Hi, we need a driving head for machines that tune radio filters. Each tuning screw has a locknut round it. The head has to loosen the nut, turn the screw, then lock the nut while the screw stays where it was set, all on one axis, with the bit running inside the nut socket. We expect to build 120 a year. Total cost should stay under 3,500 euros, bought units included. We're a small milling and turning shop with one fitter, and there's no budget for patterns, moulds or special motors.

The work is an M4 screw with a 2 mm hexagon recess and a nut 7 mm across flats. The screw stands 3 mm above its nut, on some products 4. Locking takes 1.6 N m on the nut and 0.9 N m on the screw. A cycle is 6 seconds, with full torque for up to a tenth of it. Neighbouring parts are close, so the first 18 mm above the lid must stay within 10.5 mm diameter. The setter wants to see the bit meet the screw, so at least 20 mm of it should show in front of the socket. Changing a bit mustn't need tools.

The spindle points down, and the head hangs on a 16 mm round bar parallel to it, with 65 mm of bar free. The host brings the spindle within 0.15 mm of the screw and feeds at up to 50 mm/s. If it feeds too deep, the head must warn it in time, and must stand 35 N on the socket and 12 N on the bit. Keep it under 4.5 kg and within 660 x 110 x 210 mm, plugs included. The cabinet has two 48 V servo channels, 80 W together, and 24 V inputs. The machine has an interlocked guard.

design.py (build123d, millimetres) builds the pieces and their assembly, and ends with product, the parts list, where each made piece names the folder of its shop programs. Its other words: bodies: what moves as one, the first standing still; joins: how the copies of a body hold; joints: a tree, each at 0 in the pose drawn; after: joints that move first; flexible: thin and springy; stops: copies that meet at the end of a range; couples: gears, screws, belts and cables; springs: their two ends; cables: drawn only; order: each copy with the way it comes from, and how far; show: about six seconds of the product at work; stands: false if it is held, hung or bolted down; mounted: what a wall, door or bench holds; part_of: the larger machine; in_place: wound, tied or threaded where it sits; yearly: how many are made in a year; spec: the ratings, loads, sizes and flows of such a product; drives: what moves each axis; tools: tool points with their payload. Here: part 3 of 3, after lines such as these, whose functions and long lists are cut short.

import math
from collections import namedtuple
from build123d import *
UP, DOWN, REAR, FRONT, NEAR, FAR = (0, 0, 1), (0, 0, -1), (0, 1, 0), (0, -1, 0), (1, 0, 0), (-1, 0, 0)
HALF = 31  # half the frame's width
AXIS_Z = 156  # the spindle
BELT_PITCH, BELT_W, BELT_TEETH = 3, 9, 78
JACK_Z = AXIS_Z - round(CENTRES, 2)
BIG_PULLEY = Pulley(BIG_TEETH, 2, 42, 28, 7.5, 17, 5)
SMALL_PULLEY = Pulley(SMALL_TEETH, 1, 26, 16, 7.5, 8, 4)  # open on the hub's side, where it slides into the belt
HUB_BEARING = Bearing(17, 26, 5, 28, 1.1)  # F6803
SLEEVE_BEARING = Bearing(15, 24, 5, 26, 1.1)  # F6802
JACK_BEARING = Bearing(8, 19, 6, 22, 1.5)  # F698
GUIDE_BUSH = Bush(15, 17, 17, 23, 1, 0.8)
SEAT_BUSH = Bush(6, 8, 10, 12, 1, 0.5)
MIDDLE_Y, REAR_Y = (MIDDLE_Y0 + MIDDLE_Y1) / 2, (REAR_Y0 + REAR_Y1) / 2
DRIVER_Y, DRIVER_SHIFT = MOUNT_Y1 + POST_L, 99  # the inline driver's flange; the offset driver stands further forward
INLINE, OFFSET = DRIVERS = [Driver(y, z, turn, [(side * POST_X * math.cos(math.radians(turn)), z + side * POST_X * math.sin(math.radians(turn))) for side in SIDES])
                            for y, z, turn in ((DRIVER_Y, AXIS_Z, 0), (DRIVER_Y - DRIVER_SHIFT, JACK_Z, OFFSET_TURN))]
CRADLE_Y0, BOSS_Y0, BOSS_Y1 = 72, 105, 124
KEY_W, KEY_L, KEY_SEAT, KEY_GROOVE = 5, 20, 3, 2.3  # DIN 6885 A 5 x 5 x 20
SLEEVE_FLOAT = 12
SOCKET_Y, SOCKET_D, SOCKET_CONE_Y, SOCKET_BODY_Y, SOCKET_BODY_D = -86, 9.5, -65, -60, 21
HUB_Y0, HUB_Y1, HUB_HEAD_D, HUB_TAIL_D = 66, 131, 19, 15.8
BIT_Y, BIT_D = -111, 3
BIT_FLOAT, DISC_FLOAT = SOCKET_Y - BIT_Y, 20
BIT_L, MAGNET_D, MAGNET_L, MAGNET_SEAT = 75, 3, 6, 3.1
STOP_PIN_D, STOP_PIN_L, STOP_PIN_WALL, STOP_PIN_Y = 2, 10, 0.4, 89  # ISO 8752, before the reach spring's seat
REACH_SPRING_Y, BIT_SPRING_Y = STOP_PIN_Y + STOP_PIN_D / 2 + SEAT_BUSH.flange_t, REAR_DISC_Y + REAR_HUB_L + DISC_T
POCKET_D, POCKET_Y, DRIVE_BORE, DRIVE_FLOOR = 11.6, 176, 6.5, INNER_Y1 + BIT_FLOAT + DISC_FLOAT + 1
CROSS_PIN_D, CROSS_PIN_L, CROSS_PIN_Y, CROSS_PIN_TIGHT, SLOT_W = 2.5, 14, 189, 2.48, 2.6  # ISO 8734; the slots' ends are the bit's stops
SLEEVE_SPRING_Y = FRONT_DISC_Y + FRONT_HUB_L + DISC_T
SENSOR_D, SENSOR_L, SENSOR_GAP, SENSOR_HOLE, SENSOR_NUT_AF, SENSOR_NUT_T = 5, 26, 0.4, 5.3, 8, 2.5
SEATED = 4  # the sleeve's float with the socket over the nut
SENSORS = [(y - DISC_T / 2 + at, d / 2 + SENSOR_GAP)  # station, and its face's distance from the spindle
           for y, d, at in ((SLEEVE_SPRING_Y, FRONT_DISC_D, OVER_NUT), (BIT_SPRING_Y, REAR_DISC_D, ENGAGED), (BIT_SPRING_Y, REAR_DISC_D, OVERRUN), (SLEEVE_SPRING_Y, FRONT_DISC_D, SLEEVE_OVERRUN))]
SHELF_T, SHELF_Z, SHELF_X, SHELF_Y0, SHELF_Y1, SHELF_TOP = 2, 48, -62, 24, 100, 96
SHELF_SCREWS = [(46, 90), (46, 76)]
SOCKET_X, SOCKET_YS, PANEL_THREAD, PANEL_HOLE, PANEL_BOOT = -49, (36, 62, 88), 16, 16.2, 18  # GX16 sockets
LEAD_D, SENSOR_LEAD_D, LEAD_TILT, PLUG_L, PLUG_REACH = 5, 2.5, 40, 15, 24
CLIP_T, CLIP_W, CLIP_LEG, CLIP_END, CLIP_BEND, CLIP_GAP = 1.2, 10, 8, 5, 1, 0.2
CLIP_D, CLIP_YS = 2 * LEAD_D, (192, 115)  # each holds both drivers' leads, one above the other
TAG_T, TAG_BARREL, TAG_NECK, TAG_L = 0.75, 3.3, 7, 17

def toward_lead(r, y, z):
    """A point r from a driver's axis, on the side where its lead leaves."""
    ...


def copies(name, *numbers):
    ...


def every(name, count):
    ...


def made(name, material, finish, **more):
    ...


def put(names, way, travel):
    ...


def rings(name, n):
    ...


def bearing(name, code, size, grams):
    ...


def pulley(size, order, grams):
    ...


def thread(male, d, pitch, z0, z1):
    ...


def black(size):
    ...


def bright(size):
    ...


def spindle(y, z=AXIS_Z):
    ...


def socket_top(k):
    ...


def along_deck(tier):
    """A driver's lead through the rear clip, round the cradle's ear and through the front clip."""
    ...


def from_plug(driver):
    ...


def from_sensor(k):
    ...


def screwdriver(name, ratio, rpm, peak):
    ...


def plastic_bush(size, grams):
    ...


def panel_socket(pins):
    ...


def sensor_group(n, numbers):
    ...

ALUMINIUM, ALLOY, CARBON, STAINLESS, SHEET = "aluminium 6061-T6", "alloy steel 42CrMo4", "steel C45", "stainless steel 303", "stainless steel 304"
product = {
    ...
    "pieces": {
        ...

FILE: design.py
        **{name: entry for piece in ("Hub spacer", "Pulley spacer", "Drive spacer", "Jackshaft spacer") for name, entry in made(piece, STAINLESS, "stainless steel").items()},
        **made("Drive sleeve", ALLOY, "blackened steel"),
        **made("Jackshaft", ALLOY, "steel"),
        **screwdriver("Driver", 4.2, 1200, 1.1),
        **screwdriver("Offset driver", 6.25, 800, 1.6),
        "Bit": {"bought": f"screwdriver bit, hexagon 2 mm, blade {BIT_D} mm, {BIT_L} long, shank ISO 1173 C 4", "material": "shock-resisting tool steel S2, hardened to 59 HRC", "finish": "steel", "grams": 4.5},
        "Bit magnet": {"bought": f"MAGNET {MAGNET_D}x{MAGNET_L}"},
        "Cross pin": {"bought": f"hardened dowel pin {CROSS_PIN_D} m6 x {CROSS_PIN_L}, steel, ISO 8734", "material": "hardened steel, 60 HRC", "finish": "ground steel", "grams": 0.54},
        "Stop pin": {"bought": f"slotted spring pin ISO 8752 {STOP_PIN_D} x {STOP_PIN_L}, heavy duty, 2.82 kN", "material": "spring steel", "finish": "oiled spring steel", "grams": 0.146, "flexible": True},
        "Cradle key": {"bought": f"parallel key DIN6885 A {KEY_W} x {KEY_W} x {KEY_L}, steel C45", "material": CARBON, "finish": "bright steel", "grams": 3.7},
        "Guide bush": plastic_bush(GUIDE_BUSH, 1.51),
        "Spring seat": plastic_bush(SEAT_BUSH, 0.41),
        "Inner bush": {"bought": "wrapped composite bush 6 x 8 x 10", "material": "mild steel strip with sintered bronze and PTFE lining", "finish": "tin-plated steel", "grams": 1.65},
        "Driven pulley": pulley(BIG_PULLEY, f"bored to {BIG_PULLEY.bore}", 38),
        "Driving pulley": pulley(SMALL_PULLEY, f"bore {SMALL_PULLEY.bore}, one flange", 14),
        "Belt": {"bought": f"timing belt round-tooth 3 mm, 9 wide, endless, {BELT_PITCH * BELT_TEETH} long, {BELT_TEETH} teeth", "material": "rubber", "finish": "black rubber", "grams": 5, "flexible": True},
        **bearing("Hub", "F6803", HUB_BEARING, 9),
        **bearing("Drive", "F6802", SLEEVE_BEARING, 8),
        **bearing("Jackshaft", "F698", JACK_BEARING, 8),
        "Bit bush": {"bought": "sintered bronze bush 3 x 6 x 6", "material": "sintered bronze SINT-A50, oil-soaked", "finish": "bronze", "grams": 0.84},
        "Hub circlip": {"bought": "shaft circlip DIN 471 17 x 1, groove 16.2 x 1.1", "material": "spring steel", "finish": "blackened spring steel", "grams": 0.83},
        "Drive circlip": {"bought": "shaft circlip DIN 471 15 x 1, groove 14.3 x 1.1", "material": "spring steel", "finish": "blackened spring steel", "grams": 0.72},
        "Jackshaft circlip": {"bought": "shaft circlip DIN 471 8 x 0.8, groove 7.6 x 0.9", "material": "spring steel", "finish": "blackened spring steel", "grams": 0.24, "flexible": True},
        **{f"{name} plug": {"bought": f"keyed angled cable plug, 8 pins, 60 V, 5 A, outlet at {LEAD_TILT - turn} degrees", "material": "TPU", "finish": "black plastic", "grams": 9}
           for name, turn in (("Inline", INLINE.turn), ("Offset", OFFSET.turn))},
        "Float sensor": {"bought": "inductive proximity sensor M5 x 0.5, 24 V, PNP, 1.5 mm", "material": "stainless steel", "finish": "stainless steel", "grams": 4, "threads": thread(True, SENSOR_D, 0.5, 0, SENSOR_L - 2)},
        "Sensor nut": {"bought": "sensor lock nut M5 x 0.5, 8 across flats, supplied with the sensor", "material": "stainless steel", "finish": "stainless steel", "grams": 0.7, "threads": thread(False, SENSOR_D, 0.5, 0, SENSOR_NUT_T)},
        "Driver socket": panel_socket(8),
        "Offset driver socket": panel_socket(9),
        "Sensor socket": panel_socket(6),
        "Panel nut": {"bought": "panel nut M16 x 1, 18 across flats", "material": "brass", "finish": "nickel", "grams": 1.4, "threads": thread(False, PANEL_THREAD, 1, 0, 2)},
        "Cable clip": {"bought": f"nylon P-clip {CLIP_D} mm, {CLIP_W} wide, M4, black", "material": "pa6", "finish": "black plastic", "grams": 0.8, "flexible": True},
        "Earth tag": {"bought": "sleeved crimp ring terminal M4, 0.5-1.5 mm2, 21 long", "material": "copper, tinned", "finish": "tin", "grams": 0.6},
        "Lip screw": black("ISO10642 M3x10"),
        "Deck screw": bright("ISO4762 M4x12"),
        "Plate screw": bright("ISO10642 M3x10"),
        "Block screw": black("ISO4762 M4x16"),
        "Driver plate screw": black("ISO4762 M4x14"),
        "Gusset side screw": bright("ISO10642 M3x10"),
        "Gusset foot screw": black("ISO4762 M3x12"),
        "Ring screw": black("ISO4762 M3x8"),
        "Driver screw": black("ISO4762 M4x55"),
        "Cradle screw": bright("ISO4762 M3x8"),
        "Ear washer": black("ISO7089 M5"),
        "Ear screw": black("ISO4762 M5x16"),
        "Tension screw": black("ISO4026 M5x12"),
        "Clamp washer": black("ISO7089 M5"),
        "Clamp screw": black("ISO4762 M5x20"),
        "Sensor bracket screw": black("ISO4762 M3x6"),
        "Angle bracket screw": black("ISO4762 M3x8"),
        "Socket bracket screw": bright("ISO4762 M4x10"),
        "Clip washer": black("ISO7089 M4"),
        "Clip screw": black("ISO4762 M4x8"),
        "Disc set screw": black("ISO4026 M3x5"),
        "Hub set screw": black("ISO4026 M5x6"),
        "Jackshaft set screw": black("ISO4026 M4x5"),
        **{name: black("ISO2338 3x10") for name in ("Lip dowel", "Plate dowel", "Block dowel", "Driver plate dowel")},
        "Long dowel": black("ISO2338 3x20"),
    },
    "bodies": {
        "frame": ["Mounting box-1"],
        "drive sleeve": ["Drive sleeve-1", "Driver output-1", "Inner bush-2", "Drive spacer-1", "Drive circlip-1", "Drive bearing inner ring-1"],
        "rear disc": ["Rear disc-1", "Thrust bush-1"],
        "bit": ["Inner shaft-1", "Bit-1", "Bit magnet-1", "Stop pin-1", "Spring seat-1", "Cross pin-1"],
        "pulley hub": ["Pulley hub-1", "Hub spacer-1", "Pulley spacer-1", "Driven pulley-1", "Hub circlip-1", *every("Hub set screw", 2), *every("Hub bearing inner ring", 2)],
        "sleeve": ["Outer shaft-1", "Nut socket-1", "Collar-1", "Bit bush-1", "Front disc-1", "Disc set screw-1", "Inner bush-1"],
        "jackshaft": ["Jackshaft-1", "Jackshaft spacer-1", "Driving pulley-1", "Jackshaft circlip-1", "Offset driver output-1", *every("Jackshaft set screw", 2), *every("Jackshaft bearing inner ring", 2)],
    },
    # The screws go in with low-strength threadlocker; the joins leave it out
    # The collar is tightened by hand, dry, while the other hand holds the front disc; the socket's hexagon carries the torque
    # The clamp's screws take 2.5 N m and the cradle's M3 screws 0.8 N m; the sleeve's hardened hexagon and the cross pin's hardened slots run in MoS2 grease
    "joins": [
        *[[bush, "Front block-1", "press"] for bush in every("Guide bush", 2)],
        ["Inner bush-1", "Outer shaft-1", "press"],
        ["Inner bush-2", "Drive sleeve-1", "press"],
        ["Thrust bush-1", "Rear disc-1", "press"],
        ["Bit bush-1", "Nut socket-1", "press"],
        ["Bit magnet-1", "Inner shaft-1", "glue"],
        ["Bit-1", "Bit magnet-1", "magnet"],
        ["Stop pin-1", "Inner shaft-1", "press"],
        ["Cross pin-1", "Inner shaft-1", "press"],
        *[[ring, shaft, "press"] for name, shaft in (("Hub", "Pulley hub-1"), ("Jackshaft", "Jackshaft-1")) for ring in every(f"{name} bearing inner ring", 2)],
        ["Drive bearing outer ring-1", "Rear block-1", "press"],
        *[[pin, "Deck-1", "press"] for pin in every("Lip dowel", 2) + copies("Plate dowel", 3, 4) + every("Block dowel", 2) + every("Long dowel", 4) + every("Driver plate dowel", 2)],
        *[[pin, "Mounting box-1", "press"] for pin in every("Plate dowel", 2)],
        ["Plate dowel-5", "Drive cradle-1", "press"],
        ["Cradle key-1", "Drive cradle-1", "press"],
        ["Inline plug-1", "Driver case-1", "press"],  # pushed in by hand, and held by its push-pull latch
        ["Offset plug-1", "Offset driver case-1", "press"],  # pushed in by hand, and held by its push-pull latch
        ["Hub circlip-1", "Pulley hub-1", "snap"],
        ["Drive circlip-1", "Drive sleeve-1", "snap"],
        ["Jackshaft circlip-1", "Jackshaft-1", "snap"],
    ],

    "joints": [
        {"name": "bit turn", "type": "hinge", "on": "frame", "moves": "drive sleeve", "at": spindle(REAR_Y), "axis": REAR},
        {"name": "disc float", "type": "slide", "on": "drive sleeve", "moves": "rear disc", "at": spindle(POCKET_Y), "axis": REAR, "range": [0, DISC_FLOAT], "after": {"bit float": BIT_FLOAT}},  # only the springs carry the disc round
        {"name": "bit float", "type": "slide", "on": "rear disc", "moves": "bit", "at": spindle(BIT_SPRING_Y), "axis": REAR, "range": [0, BIT_FLOAT]},
        {"name": "sleeve turn", "type": "hinge", "on": "frame", "moves": "pulley hub", "at": spindle(MIDDLE_Y), "axis": REAR},
        {"name": "sleeve float", "type": "slide", "on": "pulley hub", "moves": "sleeve", "at": spindle(HUB_Y0), "axis": REAR, "range": [0, SLEEVE_FLOAT]},
        {"name": "jackshaft turn", "type": "hinge", "on": "frame", "moves": "jackshaft", "at": spindle((BOSS_Y0 + BOSS_Y1) / 2, JACK_Z), "axis": REAR},
    ],
    "stops": [
        {"joint": "bit float", "at": 0, "between": ["Cross pin-1", "Drive sleeve-1"]},
        {"joint": "bit float", "at": BIT_FLOAT, "between": ["Spring seat-1", "Thrust bush-1"]},
        {"joint": "disc float", "at": 0, "between": ["Thrust bush-1", "Pulley hub-1"]},
        {"joint": "disc float", "at": DISC_FLOAT, "between": ["Cross pin-1", "Drive sleeve-1"]},
        {"joint": "sleeve float", "at": 0, "between": ["Front disc-1", "Guide bush-2"]},
        {"joint": "sleeve float", "at": SLEEVE_FLOAT, "between": ["Outer shaft-1", "Pulley hub-1"]},
    ],
    # Belt, discs and shafts run open: the head works inside the host's interlocked guard. The host brings the spindle within 0.15 of the screw's axis
    "couples": [{"follows": "jackshaft turn", "drive": "sleeve turn", "between": ["Driving pulley-1", "Driven pulley-1"], "belt": "Belt-1"}],
    "springs": [
        {"copy": "Sleeve spring-1", "from": ["sleeve", spindle(SLEEVE_SPRING_Y)], "to": ["pulley hub", spindle(HUB_Y0)]},
        {"copy": "Reach spring-1", "from": ["bit", spindle(REACH_SPRING_Y)], "to": ["rear disc", spindle(HUB_Y1)]},
        {"copy": "Bit spring-1", "from": ["rear disc", spindle(BIT_SPRING_Y)], "to": ["drive sleeve", spindle(POCKET_Y)]},
    ],
    "drives": [  # loosening and locking, 1.6 N m on the sleeve against 0.9 N m on the bit, take 0.6 s of a 6 s cycle, so the mean heat stays under the rating
        {"joint": "bit turn", "by": ["Driver case-1", "Driver output-1"], "rated": 0.3, "peak": 1.1, "speed": 7200, "brake": False},
        {"joint": "sleeve turn", "by": ["Offset driver case-1", "Offset driver output-1"], "rated": 0.72, "peak": 2.5, "speed": 2880, "brake": False},
    ],
    "tools": [{"on": "Bit-1", "at": spindle(BIT_Y), "payload_kg": 0.005}, {"on": "Nut socket-1", "at": spindle(SOCKET_Y), "payload_kg": 0.005}],  # screw and nut stay in the work, which carries them
    # Supply, all from the host's cabinet, which fuses each 48 V rail at 4 A and the 24 V rail at 0.5 A, and whose two-channel stop relay cuts both 48 V rails
    #   48 V, 1 A (3.5 A peak), servo channel 1: Driver socket-1 (8 pins), 8-core lead (three phases 0.5 mm2, earth, encoder), Inline plug-1, inline driver
    #   48 V, 1 A (3.5 A peak), servo channel 2: Offset driver socket-1 (9 pins, so that the host's plugs can't be swapped), 8-core lead, Offset plug-1, offset driver
    #   5 V, 0.1 A from each channel for its driver's encoder, in the same lead; the servos hold by torque and have no brakes
    #   24 V, 60 mA: Sensor socket-1, four 3-core leads, to three inputs: Float sensor-1 (socket over the nut), Float sensor-2 (bit in the recess), and Float sensor-3 and Float sensor-4 in parallel (overrun of bit or sleeve: stops the host's feed); all are off at rest
    #   Earth: pin 6 of Sensor socket-1, Earth tag-1, and through its screw's bare thread to the frame
    "cables": [
        {"d": LEAD_D, "finish": "black rubber", "through": [*from_plug(INLINE), ["frame", toward_lead(PLUG_REACH + 22, DRIVER_Y, AXIS_Z), FRONT], *along_deck(0), socket_top(1)]},
        {"d": LEAD_D, "finish": "black rubber", "through": [*from_plug(OFFSET), ["frame", toward_lead(PLUG_REACH + 22, 262, JACK_Z), FRONT], *along_deck(1), socket_top(2)]},
        {"d": SENSOR_LEAD_D, "finish": "grey rubber", "through": [from_sensor(0), ["frame", [-56, SENSORS[0][0], 112], DOWN], socket_top(0)]},
        {"d": SENSOR_LEAD_D, "finish": "grey rubber", "through": [from_sensor(1), ["frame", [-56, 120, 118], FRONT], ["frame", [-52, 66, 112], FRONT], socket_top(0)]},
        {"d": SENSOR_LEAD_D, "finish": "grey rubber", "through": [from_sensor(2), ["frame", [-59, 132, 117], FRONT], ["frame", [-55, 66, 112], FRONT], socket_top(0)]},
        {"d": SENSOR_LEAD_D, "finish": "grey rubber", "through": [from_sensor(3), ["frame", [-61, SENSORS[3][0], 108], DOWN], socket_top(0)]},
        {"d": 2, "finish": "green plastic", "through": [["frame", [-HALF - SHELF_T - TAG_BARREL / 2, SHELF_SCREWS[0][0], SHELF_SCREWS[0][1] + TAG_L], UP], ["frame", [-42, 45, 114.5], FAR], ["frame", [SOCKET_X, 43, 107], DOWN], socket_top(0)]},
    ],
    # To change the bit, unscrew the collar by hand, take off the socket and pull the bit from its magnet.
    # To change the belt, take off both drivers, the driver plate, the side plate and the cradle; unscrew the three blocks, lift the whole spindle off its dowels, and pass the belt over its tail.
    "order": [
        {"put": ["Mounting box-1"]},
        put("Deck-1", UP, 20),
        put(every("Lip dowel", 2), FRONT, 20),
        put(every("Lip screw", 3), FRONT, 25),
        put(every("Deck screw", 2), UP, 25),
        put(every("Block dowel", 2), UP, 15),
        put(every("Driver plate dowel", 2), REAR, 15),
        {"group": "shaft", "steps": [{"put": ["Outer shaft-1"]}, put("Inner bush-1", REAR, 15), put("Collar-1", REAR, 135)]},
        {"group": "sleeve", "steps": [{"put": ["Front block-1"]}, put("Guide bush-1", FRONT, 25), put("Guide bush-2", REAR, 25), put("@shaft", FRONT, 100), put("Front disc-1", REAR, 50), put("Disc set screw-1", FAR, 30)]},
        put("@sleeve", UP, 20),
        put(every("Block screw", 4), UP, 60),
        put("Sleeve spring-1", REAR, 45),  # over the shaft's tail, which is as long as the free spring
        # Each tight ring is pressed by a tube on that ring, while the other slides into its seat
        {"group": "hub", "steps": [{"put": ["Pulley hub-1"]}, put(rings("Hub", 1), REAR, 70), put("Hub spacer-1", REAR, 65), put("Middle block-1", REAR, 70), put(rings("Hub", 2), REAR, 55), put("Pulley spacer-1", REAR, 50),
                                   put("Driven pulley-1", REAR, 50), put("Hub circlip-1", REAR, 30), put("Hub set screw-1", FAR, 20), put("Hub set screw-2", UP, 20)]},
        put("@hub", REAR, 25),  # along the deck, onto the hexagon and against the spring
        put(every("Long dowel", 2), DOWN, 25),
        put(copies("Block screw", 5, 6), UP, 60),
        {"group": "jackshaft", "steps": [{"put": ["Jackshaft-1"]}, put(rings("Jackshaft", 1), REAR, 70), put("Jackshaft spacer-1", REAR, 60)]},
        {"group": "cradle", "steps": [{"put": ["Drive cradle-1"]}, put("Cradle key-1", NEAR, 10), put("Plate dowel-5", NEAR, 15), {"put": rings("Jackshaft", 2), "path": [[0, 8, 0], [-45, 0, 0]]},
                                      put("@jackshaft", FRONT, 100),  # a tube through the driver's pilot bore backs the second inner ring
                                      put("Jackshaft circlip-1", REAR, 45), put("Driving pulley-1", FRONT, 40), put("Jackshaft set screw-1", FAR, 20), put("Jackshaft set screw-2", DOWN, 20)]},
        {"put": ["Belt-1"], "in_place": "threaded"},  # over the hub's tail and down through the deck
        {"put": ["@cradle"], "path": [[0, 22, 0], [0, 0, -120]]},
        put("Ear washer-1", FAR, 15),
        put("Ear screw-1", FAR, 25),
        put("Side plate-1", NEAR, 15),
        put(every("Plate dowel", 4), NEAR, 15),
        put(every("Plate screw", 9), NEAR, 15),
        put("Tension screw-1", UP, 20),
        put(every("Cradle screw", 2), NEAR, 15),
        # Disc and springs are threaded on the inner shaft at the bench, and the cross pin keeps them there
        {"group": "disc", "steps": [{"put": ["Rear disc-1"]}, put("Thrust bush-1", FRONT, 25)]},
        {"group": "drive", "steps": [{"put": ["Drive sleeve-1"]}, put("Inner bush-2", FRONT, 25)]},
        {"group": "block", "steps": [{"put": ["Rear block-1"]}, put(rings("Drive", 1), FRONT, 10)]},
        {"group": "bit", "steps": [{"put": ["Inner shaft-1"]}, put("Bit magnet-1", FRONT, 20), put("Stop pin-1", UP, 15), put("Spring seat-1", REAR, 110), put("Reach spring-1", REAR, 110), put("@disc", REAR, 75),
                                   put("Bit spring-1", REAR, 60), put("@drive", REAR, 30), put("Cross pin-1", UP, 20), put("@block", REAR, 100), put("Drive spacer-1", REAR, 95), put("Drive circlip-1", REAR, 85)]},
        put("@bit", REAR, 300),
        put(copies("Long dowel", 3, 4), DOWN, 25),
        put(copies("Block screw", 7, 8), UP, 60),
        put(copies("Post", 3, 4), REAR, 10),
        put(["Offset driver case-1", "Offset driver output-1"], REAR, 110),
        put(copies("Driver screw", 3, 4), REAR, 230),
        put("Bit-1", FRONT, 25),
        {"group": "nose", "steps": [{"put": ["Nut socket-1"]}, put("Bit bush-1", REAR, 35)]},
        put("@nose", FRONT, 75),
        {"group": "mount", "steps": [{"put": ["Driver plate-1"]}, put("Centring ring-1", FRONT, 20), put(every("Ring screw", 4), FRONT, 25)]},
        put("@mount", REAR, 40),
        put(every("Driver plate screw", 2), REAR, 25),
        put("Near gusset-1", NEAR, 15),
        put("Far gusset-1", FAR, 15),
        put(copies("Gusset side screw", 1, 2), FAR, 20),
        put(copies("Gusset side screw", 3, 4), NEAR, 20),
        put(every("Gusset foot screw", 4), DOWN, 20),
        put(every("Post", 2), REAR, 10),
        put(["Driver case-1", "Driver output-1"], REAR, 80),
        put(every("Driver screw", 2), REAR, 230),
        put("Angle bracket-1", FAR, 30),
        put(every("Angle bracket screw", 2), FAR, 25),
        sensor_group(1, [1, 4]),
        put("@sensor 1", FAR, 20),
        sensor_group(2, [2, 3]),
        put("@sensor 2", FAR, 20),
        put(every("Sensor bracket screw", 4), FAR, 25),
        {"group": "sockets", "steps": [{"put": ["Socket bracket-1"]}, put(["Driver socket-1", "Offset driver socket-1", "Sensor socket-1"], UP, 70), put(every("Panel nut", 3), DOWN, 20)]},
        put("@sockets", FAR, 20),
        put("Earth tag-1", FAR, 10),
        put(every("Socket bracket screw", 2), FAR, 40),
        put(["Inline plug-1", "Offset plug-1"], REAR, 20),
        put(every("Cable clip", 2), FAR, 15),
        put(every("Clip washer", 2), FAR, 15),
        put(every("Clip screw", 2), FAR, 15),
        put("Foot cap-1", DOWN, 15),
        put(every("Clamp washer", 6), DOWN, 15),
        put(every("Clamp screw", 6), DOWN, 30),
    ],
    "show": [
        {"move": {"bit float": BIT_FLOAT}, "seconds": 0.7},  # the head comes down, and the bit gives way on a screw that stands 3 over its nut
        {"move": {"disc float": 10.2, "sleeve float": 7.2}, "seconds": 0.5},  # the socket lands on the nut
        {"move": {"bit turn": -60, "disc float": 8.5, "sleeve turn": -60, "sleeve float": SEATED}, "seconds": 0.7},  # the bit drops into the recess, the socket over the nut
        {"move": {"sleeve turn": 300, "sleeve float": 4.7}, "seconds": 0.9},  # loosen the nut
        {"move": {"bit turn": -810, "disc float": 7}, "seconds": 1.2},  # set the screw: two turns in, and a little over
        {"move": {"bit turn": -780, "disc float": 7.1}, "seconds": 0.3},  # back to the setting: the lash is now taken up against the nut's drag
        {"move": {"sleeve turn": -60, "sleeve float": SEATED}, "seconds": 0.9},  # lock the nut
        {"move": {"bit turn": -790, "sleeve turn": -55}, "seconds": 0.2},  # both drivers back off into their lash, so that the screw lets go of the bit and the nut of the socket
        {"move": {"sleeve float": 0, "disc float": 0}, "seconds": 0.4},  # the head lifts
        {"move": {"bit float": 0}, "seconds": 0.6},
    ],
    "spec": {
        "grams": 3800,
        "volts": 48,
        "watts": 80,
        "loads": [{"joint": "bit turn", "newton_metres": 0.9}, {"joint": "sleeve turn", "newton_metres": 1.6},
                  {"on": "Nut socket-1", "newtons": 35, "way": REAR, "at": spindle(SOCKET_Y)}, {"on": "Bit-1", "newtons": 12, "way": REAR, "at": spindle(BIT_Y)}],
    },
}
